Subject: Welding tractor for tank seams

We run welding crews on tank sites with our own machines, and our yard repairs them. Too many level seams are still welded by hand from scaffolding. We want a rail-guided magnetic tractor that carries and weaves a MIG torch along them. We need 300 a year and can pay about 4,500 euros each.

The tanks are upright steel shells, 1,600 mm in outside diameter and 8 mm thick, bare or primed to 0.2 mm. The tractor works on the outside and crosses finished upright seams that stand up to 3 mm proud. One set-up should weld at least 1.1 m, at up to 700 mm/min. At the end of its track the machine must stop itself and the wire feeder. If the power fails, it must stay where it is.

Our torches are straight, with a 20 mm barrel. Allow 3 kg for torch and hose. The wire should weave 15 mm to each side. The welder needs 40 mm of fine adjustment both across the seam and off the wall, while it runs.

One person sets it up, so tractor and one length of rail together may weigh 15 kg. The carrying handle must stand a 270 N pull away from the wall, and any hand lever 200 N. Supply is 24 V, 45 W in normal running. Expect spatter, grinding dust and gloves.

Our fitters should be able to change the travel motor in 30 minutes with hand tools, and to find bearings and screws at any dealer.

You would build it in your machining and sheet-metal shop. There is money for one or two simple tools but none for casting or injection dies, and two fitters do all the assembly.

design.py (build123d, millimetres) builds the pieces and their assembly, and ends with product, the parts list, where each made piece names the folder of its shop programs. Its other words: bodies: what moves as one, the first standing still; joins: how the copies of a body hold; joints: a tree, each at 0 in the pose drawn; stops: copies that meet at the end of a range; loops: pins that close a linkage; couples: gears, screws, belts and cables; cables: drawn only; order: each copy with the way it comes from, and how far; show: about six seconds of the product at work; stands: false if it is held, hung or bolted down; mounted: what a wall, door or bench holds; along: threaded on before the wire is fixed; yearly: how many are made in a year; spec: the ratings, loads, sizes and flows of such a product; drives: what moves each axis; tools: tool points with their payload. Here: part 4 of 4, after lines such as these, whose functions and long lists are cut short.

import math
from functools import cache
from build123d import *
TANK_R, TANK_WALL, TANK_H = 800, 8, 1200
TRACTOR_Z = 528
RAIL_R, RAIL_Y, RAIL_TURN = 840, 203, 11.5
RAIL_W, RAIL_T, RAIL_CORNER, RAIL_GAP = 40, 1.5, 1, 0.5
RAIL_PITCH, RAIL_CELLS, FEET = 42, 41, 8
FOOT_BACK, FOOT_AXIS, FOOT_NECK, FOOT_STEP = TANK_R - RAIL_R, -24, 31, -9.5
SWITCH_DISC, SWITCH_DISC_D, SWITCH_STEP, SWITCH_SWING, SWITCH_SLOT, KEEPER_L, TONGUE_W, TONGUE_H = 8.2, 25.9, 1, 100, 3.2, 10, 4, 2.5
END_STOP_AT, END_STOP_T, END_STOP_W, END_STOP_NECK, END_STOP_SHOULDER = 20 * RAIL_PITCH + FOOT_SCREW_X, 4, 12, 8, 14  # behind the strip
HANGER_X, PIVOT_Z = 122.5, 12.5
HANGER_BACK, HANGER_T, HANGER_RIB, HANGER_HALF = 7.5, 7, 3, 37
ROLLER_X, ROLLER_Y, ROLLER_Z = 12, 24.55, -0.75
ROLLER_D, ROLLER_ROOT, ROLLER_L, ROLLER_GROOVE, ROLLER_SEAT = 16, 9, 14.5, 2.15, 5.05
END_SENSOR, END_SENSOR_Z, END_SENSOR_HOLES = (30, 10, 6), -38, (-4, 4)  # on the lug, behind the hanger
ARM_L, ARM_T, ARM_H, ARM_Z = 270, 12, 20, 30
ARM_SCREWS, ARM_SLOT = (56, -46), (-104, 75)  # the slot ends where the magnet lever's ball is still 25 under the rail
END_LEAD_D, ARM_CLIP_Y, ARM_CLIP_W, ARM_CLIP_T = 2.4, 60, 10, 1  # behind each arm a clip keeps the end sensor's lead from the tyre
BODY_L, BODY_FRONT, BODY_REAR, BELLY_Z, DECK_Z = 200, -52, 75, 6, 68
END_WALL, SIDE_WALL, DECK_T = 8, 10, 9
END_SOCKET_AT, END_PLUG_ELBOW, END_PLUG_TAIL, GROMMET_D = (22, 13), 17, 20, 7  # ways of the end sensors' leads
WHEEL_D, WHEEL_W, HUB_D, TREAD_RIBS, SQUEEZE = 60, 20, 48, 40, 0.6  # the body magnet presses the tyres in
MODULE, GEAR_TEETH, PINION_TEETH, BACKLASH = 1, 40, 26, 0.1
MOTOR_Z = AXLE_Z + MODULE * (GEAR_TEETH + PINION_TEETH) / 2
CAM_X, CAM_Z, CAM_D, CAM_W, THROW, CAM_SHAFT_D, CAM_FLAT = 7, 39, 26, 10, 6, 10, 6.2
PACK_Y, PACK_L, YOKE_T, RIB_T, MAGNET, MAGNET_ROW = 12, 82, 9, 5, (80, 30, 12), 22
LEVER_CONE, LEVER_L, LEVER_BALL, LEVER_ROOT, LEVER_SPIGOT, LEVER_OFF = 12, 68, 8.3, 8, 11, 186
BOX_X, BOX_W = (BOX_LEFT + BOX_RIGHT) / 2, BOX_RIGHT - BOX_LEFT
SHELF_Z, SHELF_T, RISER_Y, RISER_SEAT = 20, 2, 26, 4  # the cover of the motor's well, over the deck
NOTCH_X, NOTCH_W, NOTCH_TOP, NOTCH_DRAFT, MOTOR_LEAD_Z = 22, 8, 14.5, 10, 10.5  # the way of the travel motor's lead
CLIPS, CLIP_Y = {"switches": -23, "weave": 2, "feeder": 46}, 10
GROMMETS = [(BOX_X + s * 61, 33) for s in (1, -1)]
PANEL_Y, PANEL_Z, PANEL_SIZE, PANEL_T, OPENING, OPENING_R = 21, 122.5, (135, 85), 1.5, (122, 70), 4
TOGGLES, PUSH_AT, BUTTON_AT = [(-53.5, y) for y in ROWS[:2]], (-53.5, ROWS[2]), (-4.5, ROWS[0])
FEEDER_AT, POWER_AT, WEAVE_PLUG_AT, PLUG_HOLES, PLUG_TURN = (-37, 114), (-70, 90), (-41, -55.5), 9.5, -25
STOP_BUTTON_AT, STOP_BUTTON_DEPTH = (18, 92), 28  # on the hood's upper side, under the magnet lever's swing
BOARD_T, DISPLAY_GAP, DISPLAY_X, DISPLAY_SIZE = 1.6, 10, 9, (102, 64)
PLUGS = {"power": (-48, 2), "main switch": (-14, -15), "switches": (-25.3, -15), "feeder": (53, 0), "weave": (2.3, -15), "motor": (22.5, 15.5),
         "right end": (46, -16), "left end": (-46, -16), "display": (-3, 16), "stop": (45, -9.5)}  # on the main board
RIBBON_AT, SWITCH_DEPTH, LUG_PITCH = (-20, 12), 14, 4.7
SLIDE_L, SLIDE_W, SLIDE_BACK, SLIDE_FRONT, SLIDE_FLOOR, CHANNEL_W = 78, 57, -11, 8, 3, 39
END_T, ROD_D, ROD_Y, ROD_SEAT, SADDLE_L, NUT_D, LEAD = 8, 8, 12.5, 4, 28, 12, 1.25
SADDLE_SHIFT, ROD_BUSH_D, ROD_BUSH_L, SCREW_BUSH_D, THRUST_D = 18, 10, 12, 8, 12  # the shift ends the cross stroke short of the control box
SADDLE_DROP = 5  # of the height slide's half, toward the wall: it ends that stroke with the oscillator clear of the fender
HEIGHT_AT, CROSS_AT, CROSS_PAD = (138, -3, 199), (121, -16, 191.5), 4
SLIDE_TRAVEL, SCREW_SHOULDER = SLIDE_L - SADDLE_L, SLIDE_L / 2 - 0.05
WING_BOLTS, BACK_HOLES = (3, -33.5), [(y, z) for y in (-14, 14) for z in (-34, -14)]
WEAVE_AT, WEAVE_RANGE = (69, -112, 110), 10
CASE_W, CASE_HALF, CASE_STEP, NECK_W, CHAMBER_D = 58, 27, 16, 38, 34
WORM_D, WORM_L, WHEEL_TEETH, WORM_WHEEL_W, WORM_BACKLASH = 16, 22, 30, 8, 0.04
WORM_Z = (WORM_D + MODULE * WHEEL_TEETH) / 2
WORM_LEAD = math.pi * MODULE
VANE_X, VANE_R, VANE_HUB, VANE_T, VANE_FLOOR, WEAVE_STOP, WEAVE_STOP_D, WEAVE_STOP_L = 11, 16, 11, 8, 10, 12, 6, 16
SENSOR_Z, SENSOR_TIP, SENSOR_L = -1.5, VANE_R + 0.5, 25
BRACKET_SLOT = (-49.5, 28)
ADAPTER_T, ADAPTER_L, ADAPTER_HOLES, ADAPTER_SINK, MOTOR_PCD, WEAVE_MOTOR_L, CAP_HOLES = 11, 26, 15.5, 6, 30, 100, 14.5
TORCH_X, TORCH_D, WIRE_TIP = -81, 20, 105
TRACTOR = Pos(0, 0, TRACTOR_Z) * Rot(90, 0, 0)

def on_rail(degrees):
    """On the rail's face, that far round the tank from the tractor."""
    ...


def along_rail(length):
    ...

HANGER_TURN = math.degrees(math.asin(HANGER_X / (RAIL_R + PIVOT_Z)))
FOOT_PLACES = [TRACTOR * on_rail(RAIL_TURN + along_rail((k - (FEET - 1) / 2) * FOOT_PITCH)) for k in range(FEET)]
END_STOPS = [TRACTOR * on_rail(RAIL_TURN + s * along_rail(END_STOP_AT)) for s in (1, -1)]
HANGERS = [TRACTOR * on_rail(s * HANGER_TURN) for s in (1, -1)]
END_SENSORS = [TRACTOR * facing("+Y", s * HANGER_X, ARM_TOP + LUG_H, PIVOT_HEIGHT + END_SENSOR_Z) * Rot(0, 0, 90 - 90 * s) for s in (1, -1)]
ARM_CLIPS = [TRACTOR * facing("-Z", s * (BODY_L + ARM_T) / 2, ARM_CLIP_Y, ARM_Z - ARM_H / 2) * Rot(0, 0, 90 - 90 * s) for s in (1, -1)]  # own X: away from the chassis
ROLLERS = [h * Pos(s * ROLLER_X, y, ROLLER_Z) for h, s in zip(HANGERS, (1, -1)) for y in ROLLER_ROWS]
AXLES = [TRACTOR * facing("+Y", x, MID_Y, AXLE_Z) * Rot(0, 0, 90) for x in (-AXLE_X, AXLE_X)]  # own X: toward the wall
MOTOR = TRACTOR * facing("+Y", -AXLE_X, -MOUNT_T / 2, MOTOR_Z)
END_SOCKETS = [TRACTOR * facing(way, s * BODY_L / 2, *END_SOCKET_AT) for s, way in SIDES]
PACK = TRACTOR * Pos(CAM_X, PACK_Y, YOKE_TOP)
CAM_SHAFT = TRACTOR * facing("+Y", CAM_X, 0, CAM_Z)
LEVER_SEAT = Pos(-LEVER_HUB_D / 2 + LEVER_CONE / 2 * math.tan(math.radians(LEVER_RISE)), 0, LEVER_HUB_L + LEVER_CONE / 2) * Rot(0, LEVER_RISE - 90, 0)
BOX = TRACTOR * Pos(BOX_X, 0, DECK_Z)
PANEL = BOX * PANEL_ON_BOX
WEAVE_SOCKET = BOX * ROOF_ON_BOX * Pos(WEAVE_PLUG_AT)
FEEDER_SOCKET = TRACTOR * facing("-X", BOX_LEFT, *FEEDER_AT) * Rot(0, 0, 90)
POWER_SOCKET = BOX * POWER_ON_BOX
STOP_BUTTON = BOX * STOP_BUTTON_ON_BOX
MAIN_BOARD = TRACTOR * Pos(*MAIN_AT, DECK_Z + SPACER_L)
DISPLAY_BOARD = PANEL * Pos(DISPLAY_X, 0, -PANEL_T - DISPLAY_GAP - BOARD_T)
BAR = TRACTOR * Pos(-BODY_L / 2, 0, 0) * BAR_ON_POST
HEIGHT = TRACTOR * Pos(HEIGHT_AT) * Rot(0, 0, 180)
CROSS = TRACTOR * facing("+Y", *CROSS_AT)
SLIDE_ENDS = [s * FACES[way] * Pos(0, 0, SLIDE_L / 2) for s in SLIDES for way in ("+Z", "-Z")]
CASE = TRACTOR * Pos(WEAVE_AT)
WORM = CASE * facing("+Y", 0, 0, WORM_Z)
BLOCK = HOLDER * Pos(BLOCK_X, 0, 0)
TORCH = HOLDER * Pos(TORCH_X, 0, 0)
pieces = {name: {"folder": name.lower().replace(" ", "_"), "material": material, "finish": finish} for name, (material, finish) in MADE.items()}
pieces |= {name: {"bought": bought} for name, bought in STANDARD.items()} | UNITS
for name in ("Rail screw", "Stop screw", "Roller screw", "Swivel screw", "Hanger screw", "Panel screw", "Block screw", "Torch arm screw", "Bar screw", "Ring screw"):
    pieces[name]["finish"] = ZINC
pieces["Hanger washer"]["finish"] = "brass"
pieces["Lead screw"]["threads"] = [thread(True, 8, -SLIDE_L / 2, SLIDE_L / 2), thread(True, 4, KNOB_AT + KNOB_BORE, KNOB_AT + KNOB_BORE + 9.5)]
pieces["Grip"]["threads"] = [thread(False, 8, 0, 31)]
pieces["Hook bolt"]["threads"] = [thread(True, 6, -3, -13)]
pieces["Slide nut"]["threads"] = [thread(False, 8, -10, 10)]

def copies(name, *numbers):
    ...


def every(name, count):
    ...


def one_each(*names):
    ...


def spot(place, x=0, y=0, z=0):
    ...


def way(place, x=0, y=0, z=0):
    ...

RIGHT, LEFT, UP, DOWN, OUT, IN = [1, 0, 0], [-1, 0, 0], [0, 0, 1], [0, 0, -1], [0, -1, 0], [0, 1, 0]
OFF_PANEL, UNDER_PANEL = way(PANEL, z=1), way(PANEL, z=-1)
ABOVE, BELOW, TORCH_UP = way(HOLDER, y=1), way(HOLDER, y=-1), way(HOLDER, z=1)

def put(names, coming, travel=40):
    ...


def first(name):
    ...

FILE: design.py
def wheel_parts(*numbers):
    return [c for name in ("Axle bearing inner", "Wheel key", "Wheel hub", "Tyre", "Wheel washer", "Wheel screw") for c in copies(name, *numbers)]


bodies = {
    "wall": [],
    **{f"foot switch {n}": [f"{name}-{n}" for name in ("Foot switch", "Foot magnet", "Rotor sleeve", "Foot seal")] for n in range(1, FEET + 1)},
    "arms": [c for name in ("Hanger bracket", "Guide arm", "Arm clip", "Hanger screw", "Hanger washer", "Hanger wing nut", "End sensor") for c in every(name, 2)] + every("End sensor screw", 4),
    **{f"hanger {n}": [c for name, count in {"Hanger plate": 1, "Pivot sleeve": 1, "Swivel screw": 1, "Roller screw": 2, "Roller nut": 2, "Roller spacer": 2, "Roller washer": 2, "Roller shim": 4, "Roller bearing inner": 4}.items()
                       for c in every(name, n * count)[-count:]] for n in (1, 2)},
    **{f"roller {n}": copies("Roller", n) + copies("Roller bearing outer", 2 * n - 1, 2 * n) for n in range(1, 5)},
    "tractor": one_each("Chassis", "Belly plate", "Spatter guard", "Nameplate", "Chain", "Travel motor", "Motor mount", "Hood", "Hood side", "Socket side", "Power socket", "Feeder socket",
                        "Socket nut", "Weave socket", "Weave plug", "Main board", "Chain tensioner", "Tensioner washer", "Tensioner screw", "Chain guide", "Well cover", "Hood gasket", "Panel gasket", "Lead seal",
                        "Panel", "Display board", "Mode button", "Start button", "Button nut", "Stop button", "Stop nut", "Handle post", "Grip", "Grip stud", "Grip nut", "Hook bar", "Bar washer", "Bar screw", "Bar nut", "Snap hook",
                        "Hook bolt", "Hook wing nut", "Slide column", "Post sleeve", "Post clamp", "Ring washer", "Ring screw", "Height slide body")
    + [c for name, count in {
        "Eye bolt": 2, "Arm washer": 2, "Arm wing bolt": 2, "Belly screw": 8, "Nameplate rivet": 4, "Guard screw": 3, "Axle bearing outer": 4, "Travel motor screw": 4, "Mount screw": 2,
        "End socket": 2, "End plug": 2, "Deck grommet": 2, "Guide screw": 2, "Lead clip": 3, "Hood cleat": 4, "Cleat screw": 8,
        "Guide pin": 2, "Lever bush": 2, "Stop pin": 2, "Hood screw": 4, "Socket screw": 8, "Board spacer": 4, "Board screw": 4,
        "Panel screw": 4, "Small window": 3, "Large window": 2, "Potentiometer": 6, "Potentiometer nut": 6, "Panel knob": 6, "Lamp": 5, "Toggle switch": 2, "Toggle nut": 2, "Post screw": 4,
        "Column screw": 4, "Clamp tie screw": 3, "End plate": 2, "Screw bush": 2, "End plate screw": 5, "Guide rod": 2}.items() for c in every(name, count)],
    "drive axle": one_each("Axle", "Sprocket", "Sprocket key", "Axle gear", "Gear key") + every("Gear clip", 2) + wheel_parts(1, 2),
    "second axle": ["Axle-2", "Sprocket-2", "Sprocket key-2"] + wheel_parts(3, 4),
    "pinion": one_each("Travel motor shaft", "Pinion", "Pinion key", "Pinion set screw"),
    "lever": one_each("Cam shaft", "Cam", "Cam set screw", "Stop arm", "Stop arm pin", "Lever hub", "Hub pin", "Lever"),
    "magnet": one_each("Stirrup", "Magnet yoke") + every("Magnet block", 2) + every("Pack screw", 2),
    "height knob": one_each("Lead screw", "Slide knob", "Knob set screw", "Knob nut") + every("Thrust washer", 2),
    "saddle": ["Saddle-1"] + every("Slide nut", 2) + every("Rod bush", 8),
    "cross slide": ["Cross slide body-1"] + copies("End plate", 3, 4) + copies("Screw bush", 3, 4) + copies("End plate screw", *range(6, 14)) + copies("Guide rod", 3, 4) + every("Bracket washer", 2) + every("Bracket wing bolt", 2),
    "cross knob": ["Lead screw-2", "Slide knob-2", "Knob set screw-2", "Knob nut-2"] + copies("Thrust washer", 3, 4),
    "oscillator": one_each("Oscillator bracket", "Oscillator case", "Home sensor", "Sensor nut", "Weave stop pin", "Worm shim", "Worm cap", "Motor adapter", "Weave motor", "Shield")
    + [c for name, count in {"Flange screw": 4, "Worm bearing outer": 2, "Bearing cover": 2, "Cover screw": 6, "Weave bearing outer": 2, "Shaft seal": 2, "Cap screw": 2, "Grease plug": 2,
                             "Adapter screw": 4, "Weave motor screw": 4, "Shield spacer": 2, "Shield screw": 2}.items() for c in every(name, count)],
    "worm": one_each("Worm", "Worm shaft", "Worm pin", "Worm coupling hub", "Coupling disc", "Motor coupling hub", "Weave motor shaft") + every("Worm bearing inner", 2) + every("Coupling set screw", 2),
    "weave shaft": one_each("Weave shaft", "Worm wheel", "Wheel pin", "Home vane", "Vane pin") + every("Weave bearing inner", 2),
    "torch holder": one_each("Clamp block", "Clamp cap", "Torch arm", "Torch swivel screw") + every("Block screw", 2) + every("Torch arm screw", 2),
    "torch clamp": one_each("Torch clamp", "Torch insulator", "Spigot washer", "Spigot screw", "Torch jaw", "Jaw pin", "Clamp stud", "Clamp spring", "Clamp nut"),
    "torch": one_each("Torch body", "Torch nozzle", "Torch tail"),
}

LOCKED = [  # threads that turn or shake get threadlocker; on the sensor's it also keeps the grease in
    *[(f"Switch keeper-{n}", f"Rail foot-{n}") for n in range(1, FEET + 1)], *[(f"Wheel screw-{n}", f"Axle-{(n + 1) // 2}") for n in range(1, 5)],
    *[(f"Knob set screw-{n}", f"Slide knob-{n}") for n in (1, 2)], *[(f"{name} set screw-1", f"{name}-1") for name in ("Pinion", "Cam")],
    *zip(every("Coupling set screw", 2), one_each("Worm coupling hub", "Motor coupling hub")), *zip(every("Swivel screw", 2), every("Hanger plate", 2)),
    *[(c, "Stirrup-1") for c in every("Pack screw", 2)], ("Clamp stud-1", "Torch clamp-1"), ("Spigot screw-1", "Torch clamp-1"), ("Grip stud-1", "Grip-1"), ("Home sensor-1", "Oscillator case-1"),
]
joins = [
    *[[f"Foot magnet-{n}", f"Foot switch-{n}", "glue"] for n in range(1, FEET + 1)],
    *[[f"Rotor sleeve-{n}", f"Foot magnet-{n}", "glue"] for n in range(1, FEET + 1)],
    *[[f"Foot plug-{n}", f"Rail foot-{n}", "glue"] for n in range(1, FEET + 1)],
    *[[screwed, into, "glue"] for screwed, into in LOCKED],
    *[[f"Roller bearing outer-{n}", f"Roller-{(n + 1) // 2}", "press"] for n in range(1, 9)],
    *[[c, "Chassis-1", "press"] for c in every("Axle bearing outer", 4) + every("Guide pin", 2) + every("Lever bush", 2) + every("Stop pin", 2) + every("Nameplate rivet", 4) + every("Deck grommet", 2)],
    *[[f"Tyre-{n}", f"Wheel hub-{n}", "overmould"] for n in range(1, 5)],
    *[[c, "Magnet yoke-1", "glue"] for c in every("Magnet block", 2)],
    ["Stop arm pin-1", "Cam shaft-1", "press"], ["Hub pin-1", "Cam shaft-1", "press"], ["Worm pin-1", "Worm shaft-1", "press"], ["Vane pin-1", "Weave shaft-1", "press"],
    *[[c, "Hood-1", "weld"] for c in one_each("Hood side", "Socket side", "Well cover")], *[[c, "Well cover-1", "weld"] for c in one_each("Hood side", "Socket side")],  # TIG, along the edge
    ["Hood gasket-1", "Chassis-1", "glue"], ["Lead seal-1", "Hood gasket-1", "glue"], ["Panel gasket-1", "Hood-1", "glue"], *[[c, "Well cover-1", "glue"] for c in every("Lead clip", 3)],  # self-adhesive
    *[[f"Arm clip-{n}", f"Guide arm-{n}", "glue"] for n in (1, 2)],  # self-adhesive
    *[[c, "Panel-1", "glue"] for c in every("Small window", 3) + every("Large window", 2)],
    *[[c, "Display board-1", "solder"] for c in every("Potentiometer", 6) + every("Lamp", 5) + ["Mode button-1"]],
    *[[f"Panel knob-{n}", f"Potentiometer-{n}", "press"] for n in range(1, 7)],
    ["Weave plug-1", "Weave socket-1", "press"],  # it is pushed home on its key and held by its screw ring
    ["Post clamp-1", "Post sleeve-1", "clamp"], ["Post sleeve-1", "Slide column-1", "clamp"],
    *[[c, "Saddle-1", "press"] for c in every("Rod bush", 8)], *[[f"Screw bush-{n}", f"End plate-{n}", "press"] for n in range(1, 5)],
    *[[c, "Saddle-1", "glue"] for c in every("Slide nut", 2)], ["Lever-1", "Lever hub-1", "glue"],  # retaining compound
    *[[f"{name}-{n}", f"Bearing cover-{n}", "press"] for name in ("Weave bearing outer", "Shaft seal") for n in (1, 2)],
    *[[c, "Worm shaft-1", "press"] for c in every("Worm bearing inner", 2)],
    ["Wheel pin-1", "Weave shaft-1", "press"], ["Weave stop pin-1", "Oscillator case-1", "press"], ["Jaw pin-1", "Torch clamp-1", "press"], ["Torch insulator-1", "Torch clamp-1", "glue"],
]

HEIGHT_RANGE = [HEIGHT_AT[2] + SADDLE_DROP - CROSS_AT[2] + s * SLIDE_TRAVEL / 2 for s in (-1, 1)]
CROSS_RANGE = [HEIGHT_AT[1] - SADDLE_SHIFT - CROSS_AT[1] + s * SLIDE_TRAVEL / 2 for s in (-1, 1)]
ARM_RANGE = [ARM_SLOT[0] - ARM_SCREWS[1], ARM_SLOT[1] - ARM_SCREWS[0]]
BRACKET_RANGE = [CROSS_AT[1] + WING_BOLTS[0] - BRACKET_SLOT[1], CROSS_AT[1] + WING_BOLTS[1] - BRACKET_SLOT[0]]
ROLLER_LEAD = ROLLER_X + math.sqrt((ROLLER_D / 2) ** 2 - (ROLLER_Y - RAIL_W / 2) ** 2)
HALF_TRAVEL = along_rail(END_STOP_AT - END_STOP_W / 2 - ROLLER_LEAD) - HANGER_TURN
TRAVEL_RANGE, TANK_AXIS = [RAIL_TURN - HALF_TRAVEL, RAIL_TURN + HALF_TRAVEL], [0, TANK_R, TRACTOR_Z + RAIL_Y]
PER_DEGREE, ROLLING = LEAD / 360, TANK_R / (WHEEL_D / 2 - SQUEEZE)


def joint(name, kind, on, moves, at, axis, **more):
    return {"name": name, "type": kind, "on": on, "moves": moves, "at": at, "axis": axis, **more}


joints = [
    joint("travel", "hinge", "wall", "arms", TANK_AXIS, UP, range=TRAVEL_RANGE),
    joint("arm setting", "slide", "arms", "tractor", spot(TRACTOR, z=ARM_Z), UP, range=ARM_RANGE, holds_by=["Arm washer-1", "Guide arm-1"]),  # each arm is set by itself
    joint("drive axle", "hinge", "tractor", "drive axle", spot(AXLES[0]), UP),
    joint("second axle", "hinge", "tractor", "second axle", spot(AXLES[1]), UP),
    joint("pinion", "hinge", "tractor", "pinion", spot(MOTOR), UP),
    joint("magnet lever", "hinge", "tractor", "lever", spot(CAM_SHAFT), UP, range=[0, LEVER_OFF]),
    joint("magnet lift", "slide", "tractor", "magnet", spot(PACK), OUT),
    joint("height", "slide", "tractor", "saddle", spot(HEIGHT), OUT, range=HEIGHT_RANGE),
    joint("height knob", "hinge", "tractor", "height knob", spot(HEIGHT), OUT),
    joint("cross", "slide", "saddle", "cross slide", spot(CROSS), UP, range=CROSS_RANGE),
    joint("cross knob", "hinge", "cross slide", "cross knob", spot(CROSS), UP),
    joint("bracket setting", "slide", "cross slide", "oscillator", spot(CROSS, SLIDE_BACK - CROSS_PAD), UP, range=BRACKET_RANGE, holds_by=["Bracket washer-1", "Oscillator bracket-1"]),
    joint("weave", "hinge", "oscillator", "weave shaft", spot(CASE), RIGHT, range=[-WEAVE_STOP, WEAVE_STOP]),  # the controller keeps it within WEAVE_RANGE
    joint("worm", "hinge", "oscillator", "worm", spot(WORM), UP),
    joint("torch angle", "hinge", "weave shaft", "torch holder", spot(BLOCK), RIGHT, range=[-56, 24], holds_by=["Clamp block-1", "Weave shaft-1"]),
    joint("torch swivel", "hinge", "torch holder", "torch clamp", spot(TORCH), ABOVE, range=[-15, 15], holds_by=["Torch arm-1", "Torch insulator-1"]),
    joint("torch stickout", "slide", "torch clamp", "torch", spot(TORCH), TORCH_UP, range=[-20, 110], comes_out=True, holds_by=["Torch jaw-1", "Torch body-1"]),
    *[joint(f"hanger {n}", "hinge", "arms", f"hanger {n}", spot(h, 0, -HANGER_HALF, PIVOT_Z), UP, range=play, holds_by="load")  # it turns freely on its sleeve; the rail steers it and leaves it this play
      for n, h, play in zip((1, 2), HANGERS, ([-0.5, 1.5], [-1.5, 0.5]))],
    *[joint(f"roller {n}", "hinge", f"hanger {(n + 1) // 2}", f"roller {n}", spot(r), way(r, z=1)) for n, r in enumerate(ROLLERS, 1)],
    *[joint(f"foot switch {n}", "hinge", "wall", f"foot switch {n}", spot(f, z=FOOT_AXIS), UP, range=[-SWITCH_SWING, 0]) for n, f in enumerate(FOOT_PLACES, 1)],
]


def rail_steps():
    """Each foot is screwed to the strip and gets its rotor, greased."""
    steps = []
    for n, f in enumerate(FOOT_PLACES, 1):
        steps += [
            {"group": f"rotor {n}", "steps": [first(f"Foot switch-{n}"), put(f"Foot seal-{n}", DOWN, 12), put(f"Foot magnet-{n}", DOWN), put(f"Rotor sleeve-{n}", DOWN)]},
            put(f"Rail foot-{n}", way(f, z=-1), 10), put(copies("Rail screw", 2 * n - 1, 2 * n), way(f, z=1), 12),
            put(f"@rotor {n}", UP), put(f"Switch keeper-{n}", way(f, x=1), 12), put(f"Foot plug-{n}", DOWN, 10),
        ]
    return steps


def hanger_steps(n):
    """A hanger is built on the bench with its bracket, its roller nuts and its swivel screw at 3 N m. It is run onto the rail from its end, and stays there."""
    out, back, steps = way(HANGERS[n - 1], z=1), way(HANGERS[n - 1], z=-1), []
    for r in (2 * n - 1, 2 * n):
        bearing = lambda k: [f"Roller bearing inner-{k}", f"Roller bearing outer-{k}"]
        steps += [
            {"group": f"roller {r}", "steps": [first(f"Roller-{r}"), put(bearing(2 * r - 1), out, 10), put(f"Roller spacer-{r}", back, 15), put(bearing(2 * r), back, 10)]},
            put(f"Roller screw-{r}", out), put(f"Roller washer-{r}", back, 30), put(f"Roller shim-{2 * r - 1}", back, 30), put(f"@roller {r}", back, 30), put(f"Roller shim-{2 * r}", back, 12), put(f"Roller nut-{r}", back, 12),
        ]
    bracket = {"group": f"bracket {n}", "steps": [first(f"Hanger bracket-{n}"), put(f"End sensor-{n}", UP, 10), put(copies("End sensor screw", 2 * n - 1, 2 * n), UP, 15), put(f"Pivot sleeve-{n}", DOWN, 15)]}
    return {"group": f"hanger {n}", "steps": [first(f"Hanger plate-{n}"), *steps, bracket, put(f"@bracket {n}", DOWN, 10), put(f"Swivel screw-{n}", DOWN, 30)]}


def axle_bearing(n):
    return put([f"Axle bearing inner-{n}", f"Axle bearing outer-{n}"], UP if n % 2 else DOWN)


def end_steps(n):
    """A slide's end plate goes over its thrust washer and the lead screw's journal."""
    out, travel = way(SLIDE_ENDS[n - 1], z=1), 60 if n % 2 else 15
    return [put(f"Thrust washer-{n}", out, travel), {"group": f"end {n}", "steps": [first(f"End plate-{n}"), put(f"Screw bush-{n}", -out, 10)]}, put(f"@end {n}", out, travel)]


def wheel_steps(n):
    side = UP if n % 2 else DOWN
    return [
        put(f"Wheel key-{n}", IN, 10),
        {"group": f"wheel {n}", "steps": [first(f"Wheel hub-{n}"), put(f"Tyre-{n}", side, 25)]},
        put(f"@wheel {n}", side), put(f"Wheel washer-{n}", side, 15), put(f"Wheel screw-{n}", side, 20),
    ]


def cover_steps(n):
    side, inward = (RIGHT, LEFT) if n == 1 else (LEFT, RIGHT)
    return [
        {"group": f"cover {n}", "steps": [first(f"Bearing cover-{n}"), put(f"Shaft seal-{n}", inward, 15), put([f"Weave bearing inner-{n}", f"Weave bearing outer-{n}"], inward, 15)]},
        put(f"@cover {n}", side, 50), put(copies("Cover screw", 3 * n - 2, 3 * n - 1, 3 * n), side, 15),
    ]

drive_steps = [
    put("End socket-1", RIGHT, 15), put("End socket-2", LEFT, 15), put(every("Deck grommet", 2), OUT, 15),  # each socket's lead goes up through the deck before its grommet
    put(every("Guide pin", 2), OUT, 60), put("Lever bush-1", UP, 15), put("Lever bush-2", DOWN, 35), put(every("Stop pin", 2), DOWN),
    {"group": "chain drive", "steps": [first("Sprocket-1"), {"put": ["Chain-1"], "in_place": "threaded"}, put("Sprocket-2", LEFT, 20)]},
    axle_bearing(1), axle_bearing(3), {"put": ["@chain drive"], "path": [[0, 0, -3], [0, 60, 0]]}, put("Axle gear-1", IN, 60),
    {"group": "axle 1", "steps": [first("Axle-1"), put(one_each("Sprocket key", "Gear key"), IN, 10)]}, put("@axle 1", DOWN, 180),
    {"group": "axle 2", "steps": [first("Axle-2"), put("Sprocket key-2", IN, 10)]}, put("@axle 2", DOWN, 180),
    put(every("Gear clip", 2), IN, 40), axle_bearing(2), axle_bearing(4),
    {"put": ["Chain tensioner-1"], "path": [[0, 0, -12], [0, 50, 0]]}, put("Tensioner washer-1", UP, 10), put("Tensioner screw-1", UP, 25),
    {"put": ["Chain guide-1"], "path": [[0, 0, -12], [0, 30, 0]]}, put(every("Guide screw", 2), UP, 25),
    {"group": "travel motor", "steps": [{"put": ["Travel motor-1", "Travel motor shaft-1"]}, put("Motor mount-1", UP), put(every("Travel motor screw", 4), UP, 25),
                                       put("Pinion key-1", RIGHT, 10), put("Pinion-1", UP), put("Pinion set screw-1", LEFT, 10)]},
    put("@travel motor", OUT, 50), put(every("Mount screw", 2), OUT, 20),
    put("Stirrup-1", IN, 60), put("Cam-1", IN, 60), put("Cam shaft-1", UP, 180), put("Cam set screw-1", IN, 20), put("Stop arm-1", DOWN, 15), put("Stop arm pin-1", LEFT, 22),
    put("Lever hub-1", UP, 25), put("Hub pin-1", RIGHT, 19), *[s for n in range(1, 5) for s in wheel_steps(n)], put("Lever-1", way(CAM_SHAFT * LEVER_SEAT, z=1), 15),
]
box_steps = [
    put("Nameplate-1", OUT, 10), put(every("Nameplate rivet", 4), OUT, 10), put(every("Board spacer", 4), OUT, 10), put("Main board-1", OUT, 20), put(every("Board screw", 4), OUT, 20),
    put(every("Hood cleat", 4), OUT, 15), put(every("Cleat screw", 8), OUT, 20), put("Hood gasket-1", OUT, 20), put("Lead seal-1", OUT, 15),
    {"group": "hood", "steps": [first("Hood-1"), put("Socket side-1", LEFT, 10), put("Hood side-1", RIGHT, 10), put("Well cover-1", IN, 30), put(every("Lead clip", 3), OUT, 10),
                               put("Panel gasket-1", OFF_PANEL, 5), put("Feeder socket-1", LEFT, 20), {"put": ["Socket nut-1"], "path": [[15, 0, 0], [10, 6, 40], [0, -50, 0]]},
                               put("Weave socket-1", OFF_PANEL, 20), put(every("Socket screw", 4), OFF_PANEL, 15), put("Power socket-1", UP, 20), put(copies("Socket screw", 5, 6, 7, 8), UP, 20),
                               put("Stop button-1", UP, 35), {"put": ["Stop nut-1"], "path": [[0, 0, -30], [0, 60, 0]]}]},
    put("@hood", OUT, 60), put(every("Hood screw", 2), DOWN, 15), put("Hood screw-3", RIGHT, 15), put("Hood screw-4", LEFT, 15),
    {"group": "display", "steps": [first("Display board-1"), put(every("Potentiometer", 6) + every("Lamp", 5) + ["Mode button-1"], OFF_PANEL, 10)]},
    {"group": "panel", "steps": [first("Panel-1"), put(every("Small window", 3) + every("Large window", 2), UNDER_PANEL, 5), put(every("Toggle switch", 2) + ["Start button-1"], UNDER_PANEL, 20),
                                put(every("Toggle nut", 2) + ["Button nut-1"], OFF_PANEL, 20), put("@display", UNDER_PANEL, 20), put(every("Potentiometer nut", 6), OFF_PANEL, 20), put(every("Panel knob", 6), OFF_PANEL, 20)]},
    put("@panel", OFF_PANEL, 30), put(every("Panel screw", 4), OFF_PANEL, 15), put("Weave plug-1", OFF_PANEL, 15),
    {"group": "magnet pack", "steps": [first("Magnet yoke-1"), put(every("Magnet block", 2), IN, 15)]},
    put("@magnet pack", IN, 30), put(every("Pack screw", 2), IN, 30),
    put("Belly plate-1", IN, 15), put(every("Belly screw", 8), IN, 15), put("Spatter guard-1", DOWN, 10), put(every("Guard screw", 3), DOWN, 15),
]
handle_steps = [
    {"group": "handle", "steps": [first("Handle post-1"), put("Hook bar-1", RIGHT, 10), put("Bar washer-1", LEFT, 10), put("Bar screw-1", LEFT, 25), put("Bar nut-1", RIGHT, 10),
                                 put("Snap hook-1", way(BAR, z=1), 10), put("Hook bolt-1", way(BAR, z=1), 25), put("Hook wing nut-1", way(BAR, z=-1), 20),
                                 put("Grip-1", RIGHT, 20), put("Grip stud-1", LEFT, 50), put("Grip nut-1", LEFT, 15)]},
    put("@handle", OUT, 120), put(every("Post screw", 4), LEFT, 20),
]
slide_steps = [
    put("Slide column-1", OUT, 10), put(every("Column screw", 4), OUT, 25), put("Post sleeve-1", OUT, 25),
    {"group": "slides", "steps": [
        first("Saddle-1"), put("Slide nut-1", OUT), put("Slide nut-2", UP), *[put(copies("Rod bush", n, n + 1), side, 15) for n, side in ((1, OUT), (3, IN), (5, UP), (7, DOWN))],
        put(["Lead screw-1"] + copies("Guide rod", 1, 2), OUT, 100), put(["Lead screw-2"] + copies("Guide rod", 3, 4), UP, 100),
        put("Height slide body-1", RIGHT, 25), *end_steps(1), put(every("End plate screw", 4), OUT, 20), *end_steps(2), put("End plate screw-5", IN, 20),
        put("Post clamp-1", IN, 10), put(every("Clamp tie screw", 3), IN, 50),
        put("Cross slide body-1", LEFT, 25), *end_steps(3), put(copies("End plate screw", 6, 7, 8, 9), UP, 20), *end_steps(4), put(copies("End plate screw", 10, 11, 12, 13), DOWN, 20),
        put("Slide knob-1", OUT, 45), put("Knob nut-1", OUT, 15), put("Knob set screw-1", LEFT, 10), put("Slide knob-2", UP, 45), put("Knob nut-2", UP, 15), put("Knob set screw-2", RIGHT, 10)]},
    put("@slides", OUT, 30), put("Ring washer-1", RIGHT, 10), put("Ring screw-1", RIGHT, 30),
]
oscillator_steps = [
    {"group": "weave shaft", "steps": [first("Weave shaft-1"), put("Worm wheel-1", RIGHT, 50), put("Wheel pin-1", UP, 30), put("Home vane-1", RIGHT, 30), put("Vane pin-1", OUT, 25)]},
    {"group": "weave motor", "steps": [{"put": ["Weave motor-1", "Weave motor shaft-1"]}, put("Motor coupling hub-1", DOWN, 15), put("Coupling set screw-2", IN, 10),
                                      put("Coupling disc-1", DOWN, 10), put("Motor adapter-1", DOWN, 35), put(every("Weave motor screw", 4), DOWN, 30)]},
    {"group": "worm", "steps": [first("Worm shaft-1"), put("Worm-1", DOWN, 45), put("Worm pin-1", RIGHT, 15), put(["Worm bearing inner-2", "Worm bearing outer-2"], UP, 20),
                               put("Worm coupling hub-1", UP, 15), put("Coupling set screw-1", RIGHT, 10)]},
    {"group": "torch clamp", "steps": [first("Torch clamp-1"), put("Torch insulator-1", ABOVE, 25), put("Torch jaw-1", BELOW, 20), put("Jaw pin-1", TORCH_UP, 30), put("Clamp stud-1", BELOW, 30),
                                      put(one_each("Torch body", "Torch nozzle", "Torch tail"), TORCH_UP, 110), put("Clamp spring-1", BELOW), put("Clamp nut-1", BELOW, 30)]},
    {"group": "torch holder", "steps": [first("Clamp block-1"), put("Torch arm-1", ABOVE, 10), put(every("Torch arm screw", 2), ABOVE, 20),
                                       put("@torch clamp", BELOW, 25), put("Spigot washer-1", ABOVE, 10), put("Spigot screw-1", ABOVE, 15), put("Torch swivel screw-1", TORCH_UP, 20)]},
    {"group": "oscillator", "steps": [
        first("Oscillator case-1"), put("@weave shaft", LEFT, 70), *cover_steps(1), *cover_steps(2), put("Weave stop pin-1", IN, 20),
        {**put("@worm", UP, 60), "lead": WORM_LEAD, "at": spot(WORM)},
        put(["Worm bearing inner-1", "Worm bearing outer-1"], DOWN, 15), put("Worm cap-1", DOWN, 10), put(every("Cap screw", 2), DOWN, 15),
        put("Worm shim-1", UP, 15), put("@weave motor", UP, 30), put(every("Adapter screw", 4), UP, 20),
        put(every("Grease plug", 2), OUT, 10), put("Home sensor-1", UP, 20), put("Sensor nut-1", UP, 15), put(every("Shield spacer", 2), DOWN, 10), put("Shield-1", DOWN, 10), put(every("Shield screw", 2), DOWN, 20),
        put("Oscillator bracket-1", RIGHT, 10), put(every("Flange screw", 4), RIGHT, 20), put("@torch holder", LEFT, 30), put("Clamp cap-1", BELOW, 15), put(every("Block screw", 2), BELOW, 25)]},
    put("@oscillator", DOWN, 160), put(every("Bracket washer", 2), LEFT, 10), put(every("Bracket wing bolt", 2), LEFT, 20),
]
arm_steps = [s for n, side in ((1, RIGHT), (2, LEFT)) for s in (
    {"group": f"arm {n}", "steps": [first(f"Guide arm-{n}"), put(f"Hanger screw-{n}", [-side[0], 0, 0]), put(f"Arm clip-{n}", IN, 10)]},
    put(f"@arm {n}", side, 20), put(f"Eye bolt-{n}", side, 25), put(f"Arm washer-{n}", side, 10), put(f"Arm wing bolt-{n}", side, 30))]
order = [
    first("Tank wall-1"),
    {"group": "rail", "steps": [first("Rail-1"), *rail_steps()]},
    put("@rail", way(TRACTOR * on_rail(RAIL_TURN), z=1), 100),
    {"group": "tractor", "steps": [first("Chassis-1"), *drive_steps, *box_steps, *handle_steps, *slide_steps, *oscillator_steps, *arm_steps]},
    put("@tractor", OUT, 100),  # it holds on by its magnet while the hangers are run over the arms' studs; wing nuts, plugs and the leads' clips are all that a set-up touches
    *[s for n, end, side in ((1, 68, RIGHT), (2, -45, LEFT)) for s in (
        hanger_steps(n), {**put(f"@hanger {n}", way(TRACTOR * on_rail(end), z=1), 60), "turn": {"at": TANK_AXIS, "axis": UP, "angle": end}},
        put(f"Hanger washer-{n}", side, 15), put(f"Hanger wing nut-{n}", side, 15), put(f"End plug-{n}", side, 15))],
    *[s for n, e in enumerate(END_STOPS, 1) for s in (put(f"Rail stop-{n}", DOWN, 45), put(copies("Stop screw", 2 * n - 1, 2 * n), way(e, z=1), 12))],
]


def lead(d, finish, *points):
    """A cable through (place, direction) on the tractor, or (place, direction, body); both in the tractor's frame unless they are given as a Location."""
    through = []
    for at, toward, *body in points:
        frame = at if isinstance(at, Location) else TRACTOR * Pos(at)
        through.append([body[0] if body else "tractor", spot(frame), way(frame, *toward).normalized()])
    return {"d": d, "finish": finish, "through": through}


def plug(name, x=0, y=0):
    return MAIN_BOARD * Pos(PLUGS[name]) * Pos(x, y, BOARD_T), (0, 0, -1)


def lug(at, k):
    return PANEL * Pos(at[0], at[1] + k * LUG_PITCH, -PANEL_T - SWITCH_DEPTH)


def end_lead(n):
    """From an end sensor down behind its arm, through the arm's clip and past its plug, with a loop for the arm's stroke."""
    s = 3 - 2 * n
    in_clip = [(ARM_CLIPS[n - 1] * Pos(0, s * y, ARM_CLIP_T + END_LEAD_D / 2), (0, s, 0), "arms") for y in (-ARM_CLIP_W / 2, ARM_CLIP_W / 2)]
    return lead(END_LEAD_D, "black plastic", (END_SENSORS[n - 1] * Pos(-8, 0, END_SENSOR[2] / 2), (-1, 0, 0), "arms"), ((s * 106, 160, 8), AGAINST_Y, "arms"), ((s * 105, 120, 16), AGAINST_Y, "arms"),
                *in_clip, ((s * 117, 22, 19.5), AGAINST_Y), ((s * 110, 0, 17.5), (-0.4 * s, -1, -0.1)), ((s * 102, -28, 17.5), AGAINST_Y),
                ((s * 108, -36, 12.5), (s, 0, -0.85)), ((s * 114, -28, 7.5), ALONG_Y), (END_SOCKETS[n - 1] * Pos(0, -END_PLUG_TAIL, END_PLUG_ELBOW), ALONG_Y))


def socket_lead(n, name, *way_up):
    """From an end socket through the gear room, and by its grommet to the main board."""
    s, (x, y) = 3 - 2 * n, GROMMETS[n - 1]
    return lead(2.4, "grey plastic", (END_SOCKETS[n - 1] * Pos(0, 0, -END_WALL), AGAINST_Z), *way_up, ((x, y, DECK_Z - DECK_T), ALONG_Z), ((x, y, 85), ALONG_Z),
                ((x - 7.5 * s, y, 92.5), (-s, 0, 0)), (MAIN_BOARD * Pos(*PLUGS[name], 12), AGAINST_Z), plug(name))


def clipped(name, d, x=0):
    """Through a clip on the well cover."""
    return [(BOX * Pos(CLIPS[name] + x, CLIP_Y + y, SHELF_Z + SHELF_T + 1.1 + d / 2), ALONG_Y) for y in (-10, 10)]


def switch_lead(finish, d, at, k, lane, end):
    """A panel switch's lead lies in a loop on the well cover, so that the panel can be laid aside before it is unplugged. The loops nest, lane 0 innermost."""
    start, left, right, z = spot(TRACTOR.inverse() * lug(at, k)), -72 - 2 * lane, 2 * lane - 5, DECK_Z + SHELF_Z + SHELF_T + 2
    r = (BOX_X + CLIPS["switches"] + right - left) / 2
    return lead(d, finish, (lug(at, k), AGAINST_Z), ((left, start.Y - 12, z + 2), (0, -1, -0.15)), ((left, -24, z), AGAINST_Y), ((left + r, -24 - r, z), ALONG_X), ((left + 2 * r, -24, z), ALONG_Y),
                *clipped("switches", d, right), (end[0] * Pos(0, 0, 10), AGAINST_Z), end)


# Electrics
# Supply, 21 to 30 V, 2 A (2.9 at most): from the 24 V mains unit or a battery to Power socket-1 and J1 (three ways: plus, empty, minus); plus through fuse F1 (3 A), then by J11 (two ways) through Stop button-1 and by J8 (two ways) through Toggle switch-1, the main switch; each cuts both drives and drops the arc relay.
# Drive rail, behind diode D1: both H-bridges. The suppressor D7 takes the motors' braking energy, about 0.6 W, and holds the rail under 38 V; bridges and capacitors bear 45.
# Control rail, behind diode D6, which keeps that rise from it: sensors, relay and the step-down module U1 (9 to 72 V in).
# 5 V, 0.5 A: from U1, for the controller U2, both encoders and the display board.
# Travel motor, 0.9 A, 1.36 A at its limit: H-bridge U3 (3.6 A), J2.1 and J2.2; its Hall encoder: J2.3 to J2.6; six cores of 0.34 mm2.
# Weave motor, 0.9 A, 1.36 A at its limit: H-bridge U4, J3.1 and J3.2; its Hall encoder: J3.3 to J3.6; home sensor, 24 V: J3.7 and J3.8; eight cores through the weave socket and its plug, on to the sensor from the motor's cap.
# End sensors, 24 V, normally closed: three cores each, by End plug and End socket to J9 (right, three ways in a row) and J10 (left, two by two, one empty), both shrouded, so that neither plug fits the other's socket. When one opens, or its lead breaks, the controller stops the travel that way and drops the arc relay.
# Wire feeder's trigger, 1 A: the isolated contact of relay K1, J4, two cores to Feeder socket-1; its copper lies 3 mm from all other, and the board is varnished.
# Start button: J5.1 and J5.2. Direction, Toggle switch-2: J5.3 and J5.4. Potentiometers, mode button, lamps and displays: J6, a ribbon of twelve, 220 long, with a plug at each end.
ALONG_Z, AGAINST_Z, ALONG_X, ALONG_Y, AGAINST_Y = (0, 0, 1), (0, 0, -1), (1, 0, 0), (0, 1, 0), (0, -1, 0)
cables = [
    *[lead(1.6, colour, (POWER_SOCKET * Pos(2 * s, 0, -12), AGAINST_Z), (MAIN_BOARD * Pos(PLUGS["power"]) * Pos(2.5 * s, 0, 8), AGAINST_Z), plug("power", x=2.5 * s)) for s, colour in ((-1, "red plastic"), (1, "black plastic"))],
    *[lead(1.6, "red plastic", (STOP_BUTTON * Pos(2.5 * s, 0, -STOP_BUTTON_DEPTH), AGAINST_Z), (MAIN_BOARD * Pos(PLUGS["stop"]) * Pos(1.25 * s, 0, 8), AGAINST_Z), plug("stop", x=1.25 * s)) for s in (-1, 1)],
    *[switch_lead("red plastic", 1.6, TOGGLES[0], k, 4 + k, plug("main switch", x=2.5 * k - 1.25)) for k in (0, 1)],
    *[switch_lead("yellow plastic", 1.2, TOGGLES[1], k, 2 + k, plug("switches", x=1.25 + 2.5 * k)) for k in (0, 1)],
    *[switch_lead("green plastic", 1.2, PUSH_AT, k / 2 - 0.25, k, plug("switches", x=2.5 * k - 3.75)) for k in (0, 1)],
    lead(3, "blue plastic", (FEEDER_SOCKET * Pos(0, 0, -13), AGAINST_Z), ((-60, -43, 109), (1, -0.2, -0.35)), ((-30, -42, 97), (1, 0.1, -0.2)), ((12, -28, 93), (1, 0.8, 0)), *clipped("feeder", 3),
         ((28, 38, 96), (0.3, 1, 0)), (MAIN_BOARD * Pos(*PLUGS["feeder"], 12), AGAINST_Z), plug("feeder")),
    lead(4, "grey plastic", (WEAVE_SOCKET * Pos(0, 0, -12), AGAINST_Z), ((-50, -35, 103), (1, 0.3, -0.2)), ((-26, -20, 97), (0.8, 1, -0.3)), *clipped("weave", 4),
         (MAIN_BOARD * Pos(*PLUGS["weave"], 6), AGAINST_Z), plug("weave")),
    lead(3.5, "black plastic", ((34, -12, MOTOR_Z + 10), (0, 1, 1)), ((24, 4, 78), (-1, 0.6, 0.1)), *[(BOX * Pos(NOTCH_X, RISER_Y + y, MOTOR_LEAD_Z), ALONG_Y) for y in (-3, 3)],
         ((0, 42, 86), (0, 0.7, 1)), ((0, 53, 93), ALONG_Y), (MAIN_BOARD * Pos(*PLUGS["motor"], 8), AGAINST_Z), plug("motor")),
    lead(1, "grey plastic", (DISPLAY_BOARD * Pos(RIBBON_AT), AGAINST_Z), ((-30, 18, 102), (0.3, -1, 0)), ((-16, -24, 111), (0.3, -1, 0)), ((0, -38, 110), ALONG_X), ((14, -24, 108), ALONG_Y),
         ((4, 18, 101), (-0.5, 1, -0.1)), ((-22, 54, 95), (-0.3, 1, -0.3)), plug("display")),
    end_lead(1), end_lead(2),
    socket_lead(1, "right end", ((80, 25, 26), (0, 0.3, 1)), ((66, 31, 49), (-1, 0.2, 0.3)), ((47, 33, 51), (-1, 0, 0))),
    socket_lead(2, "left end", ((-83, 24, 23), (0, 0.3, 1))),
    lead(5, "#b0a6a4 plastic", (WEAVE_SOCKET * Pos(0, 0, 20) * Rot(0, 0, PLUG_TURN) * Pos(-17, 0, 0), (-1, 0, 0)), ((-85, -6, 157), (-0.3, 1, 0.25)), ((-88, 18, 163), (0.1, 1, 0.45)), ((-83, 48, 181), (0.15, 1, 0.25)),
         ((-76, 78, 183), (0.15, 1, -0.1)), ((-56, 96, 179), (1, 0.1, -0.1)), ((30, 102, 165), (1, 0, -0.2)), ((73, 95, 157), (1, -0.4, -0.2)), ((86, 77, 146), (-0.25, -1, -0.55)),
         (WORM * Pos(0, 0, CASE_HALF + ADAPTER_L + WEAVE_MOTOR_L), AGAINST_Z, "oscillator")),
    lead(2.5, "black plastic", (CASE * Pos(VANE_X, SENSOR_TIP + SENSOR_L, SENSOR_Z), ALONG_Y, "oscillator"), (CASE * Pos(VANE_X, 70, -0.5), ALONG_Y, "oscillator"),
         (CASE * Pos(VANE_X, 132, -0.5), ALONG_Y, "oscillator"), (CASE * Pos(5.3, 146, WORM_Z - 14), (-0.35, 0, 1), "oscillator")),
]

product = {
    "name": "Rail-guided welding tractor with weaving torch",
    "yearly": 300,
    "pieces": pieces,
    "bodies": bodies,
    "joins": joins,
    "joints": joints,
    "stops": [
        *[{"joint": "travel", "at": at, "between": pair} for at, pair in zip(TRAVEL_RANGE, (["Roller-3", "Rail stop-2"], ["Roller-1", "Rail stop-1"]))],
        *[{"joint": f"foot switch {n}", "at": at, "between": [f"Foot switch-{n}", f"Switch keeper-{n}"]} for n in range(1, FEET + 1) for at in (-SWITCH_SWING, 0)],
        *[{"joint": "weave", "at": at, "between": ["Home vane-1", "Weave stop pin-1"]} for at in (-WEAVE_STOP, WEAVE_STOP)],
        {"joint": "magnet lever", "at": 0, "between": ["Stop arm-1", "Stop pin-1"]},
        {"joint": "magnet lever", "at": LEVER_OFF, "between": ["Stop arm-1", "Stop pin-2"]},
        *[{"joint": "height", "at": at, "between": ["Saddle-1", end]} for at, end in zip(HEIGHT_RANGE, copies("End plate", 2, 1))],
        *[{"joint": "cross", "at": at, "between": ["Saddle-1", end]} for at, end in zip(CROSS_RANGE, copies("End plate", 3, 4))],
        *[{"joint": "arm setting", "at": at, "between": ["Guide arm-1", bolt]} for at, bolt in zip(ARM_RANGE, one_each("Arm wing bolt", "Eye bolt"))],
        *[{"joint": "bracket setting", "at": at, "between": ["Oscillator bracket-1", bolt]} for at, bolt in zip(BRACKET_RANGE, every("Bracket wing bolt", 2))],
    ],
    "loops": [{"between": ["magnet", "lever"], "type": "slot", "at": spot(CAM_SHAFT, 0, THROW, PACK_Y), "axis": UP, "along": RIGHT}],
    "couples": [
        {"follows": "pinion", "drive": "drive axle", "ratio": -GEAR_TEETH / PINION_TEETH, "between": ["Pinion-1", "Axle gear-1"]},
        {"follows": "second axle", "drive": "drive axle", "between": ["Sprocket-2", "Sprocket-1"], "belt": "Chain-1"},
        {"follows": "height knob", "drive": "height", "ratio": -1 / PER_DEGREE, "between": ["Lead screw-1", "Slide nut-1"]},
        {"follows": "cross knob", "drive": "cross", "ratio": 1 / PER_DEGREE, "between": ["Lead screw-2", "Slide nut-2"]},
        {"follows": "worm", "drive": "weave", "ratio": WHEEL_TEETH, "between": ["Worm-1", "Worm wheel-1"]},
    ],
    "drives": [
        # Neither drive has a brake of its own: their worms lock themselves and hold without power
        {"joint": "drive axle", "by": ["Travel motor-1", "Travel motor shaft-1"], "rated": 6, "peak": 9, "speed": 22, "brake": True},
        # 0.35 N m at 330 rpm through the worm's 30:1, at an efficiency of 0.4: 4.2 N m at 66 degrees a second. Both peaks are the bridges' current limit.
        {"joint": "weave", "by": ["Weave motor-1", "Weave motor shaft-1"], "rated": 4, "peak": 6, "speed": 60, "brake": True},
    ],
    "tools": [{"on": "Torch nozzle-1", "at": spot(TORCH, z=-WIRE_TIP), "payload_kg": 3}],
    "cables": cables,
    "order": order,
    "show": [
        {"move": {"height": 12, "cross": -10}, "seconds": 0.8},
        {"move": {"height": 0}, "seconds": 0.5},
        *[{"move": {"travel": 4 * k, "drive axle": 4 * k * ROLLING, "weave": WEAVE_RANGE * (-1) ** k}, "seconds": 0.6, "steady": True} for k in range(1, 8)],
        {"move": {"weave": 0, "magnet lever": LEVER_OFF}, "seconds": 1},
    ],
    "stands": False,
    "mounted": every("Rail foot", FEET),  # the feet hold on to the tank by their magnets
    # 9.3 kg for the tractor, and an estimate of 3.2 kg for the rail with its feet.
    "spec": {"grams": 12500, "volts": 24, "watts": 45,
             "loads": [{"joint": "magnet lever", "newtons": 200}, {"on": "Grip-1", "newtons": 270, "way": OUT}]},  # a hand's full force, and three times the tractor's weight
}
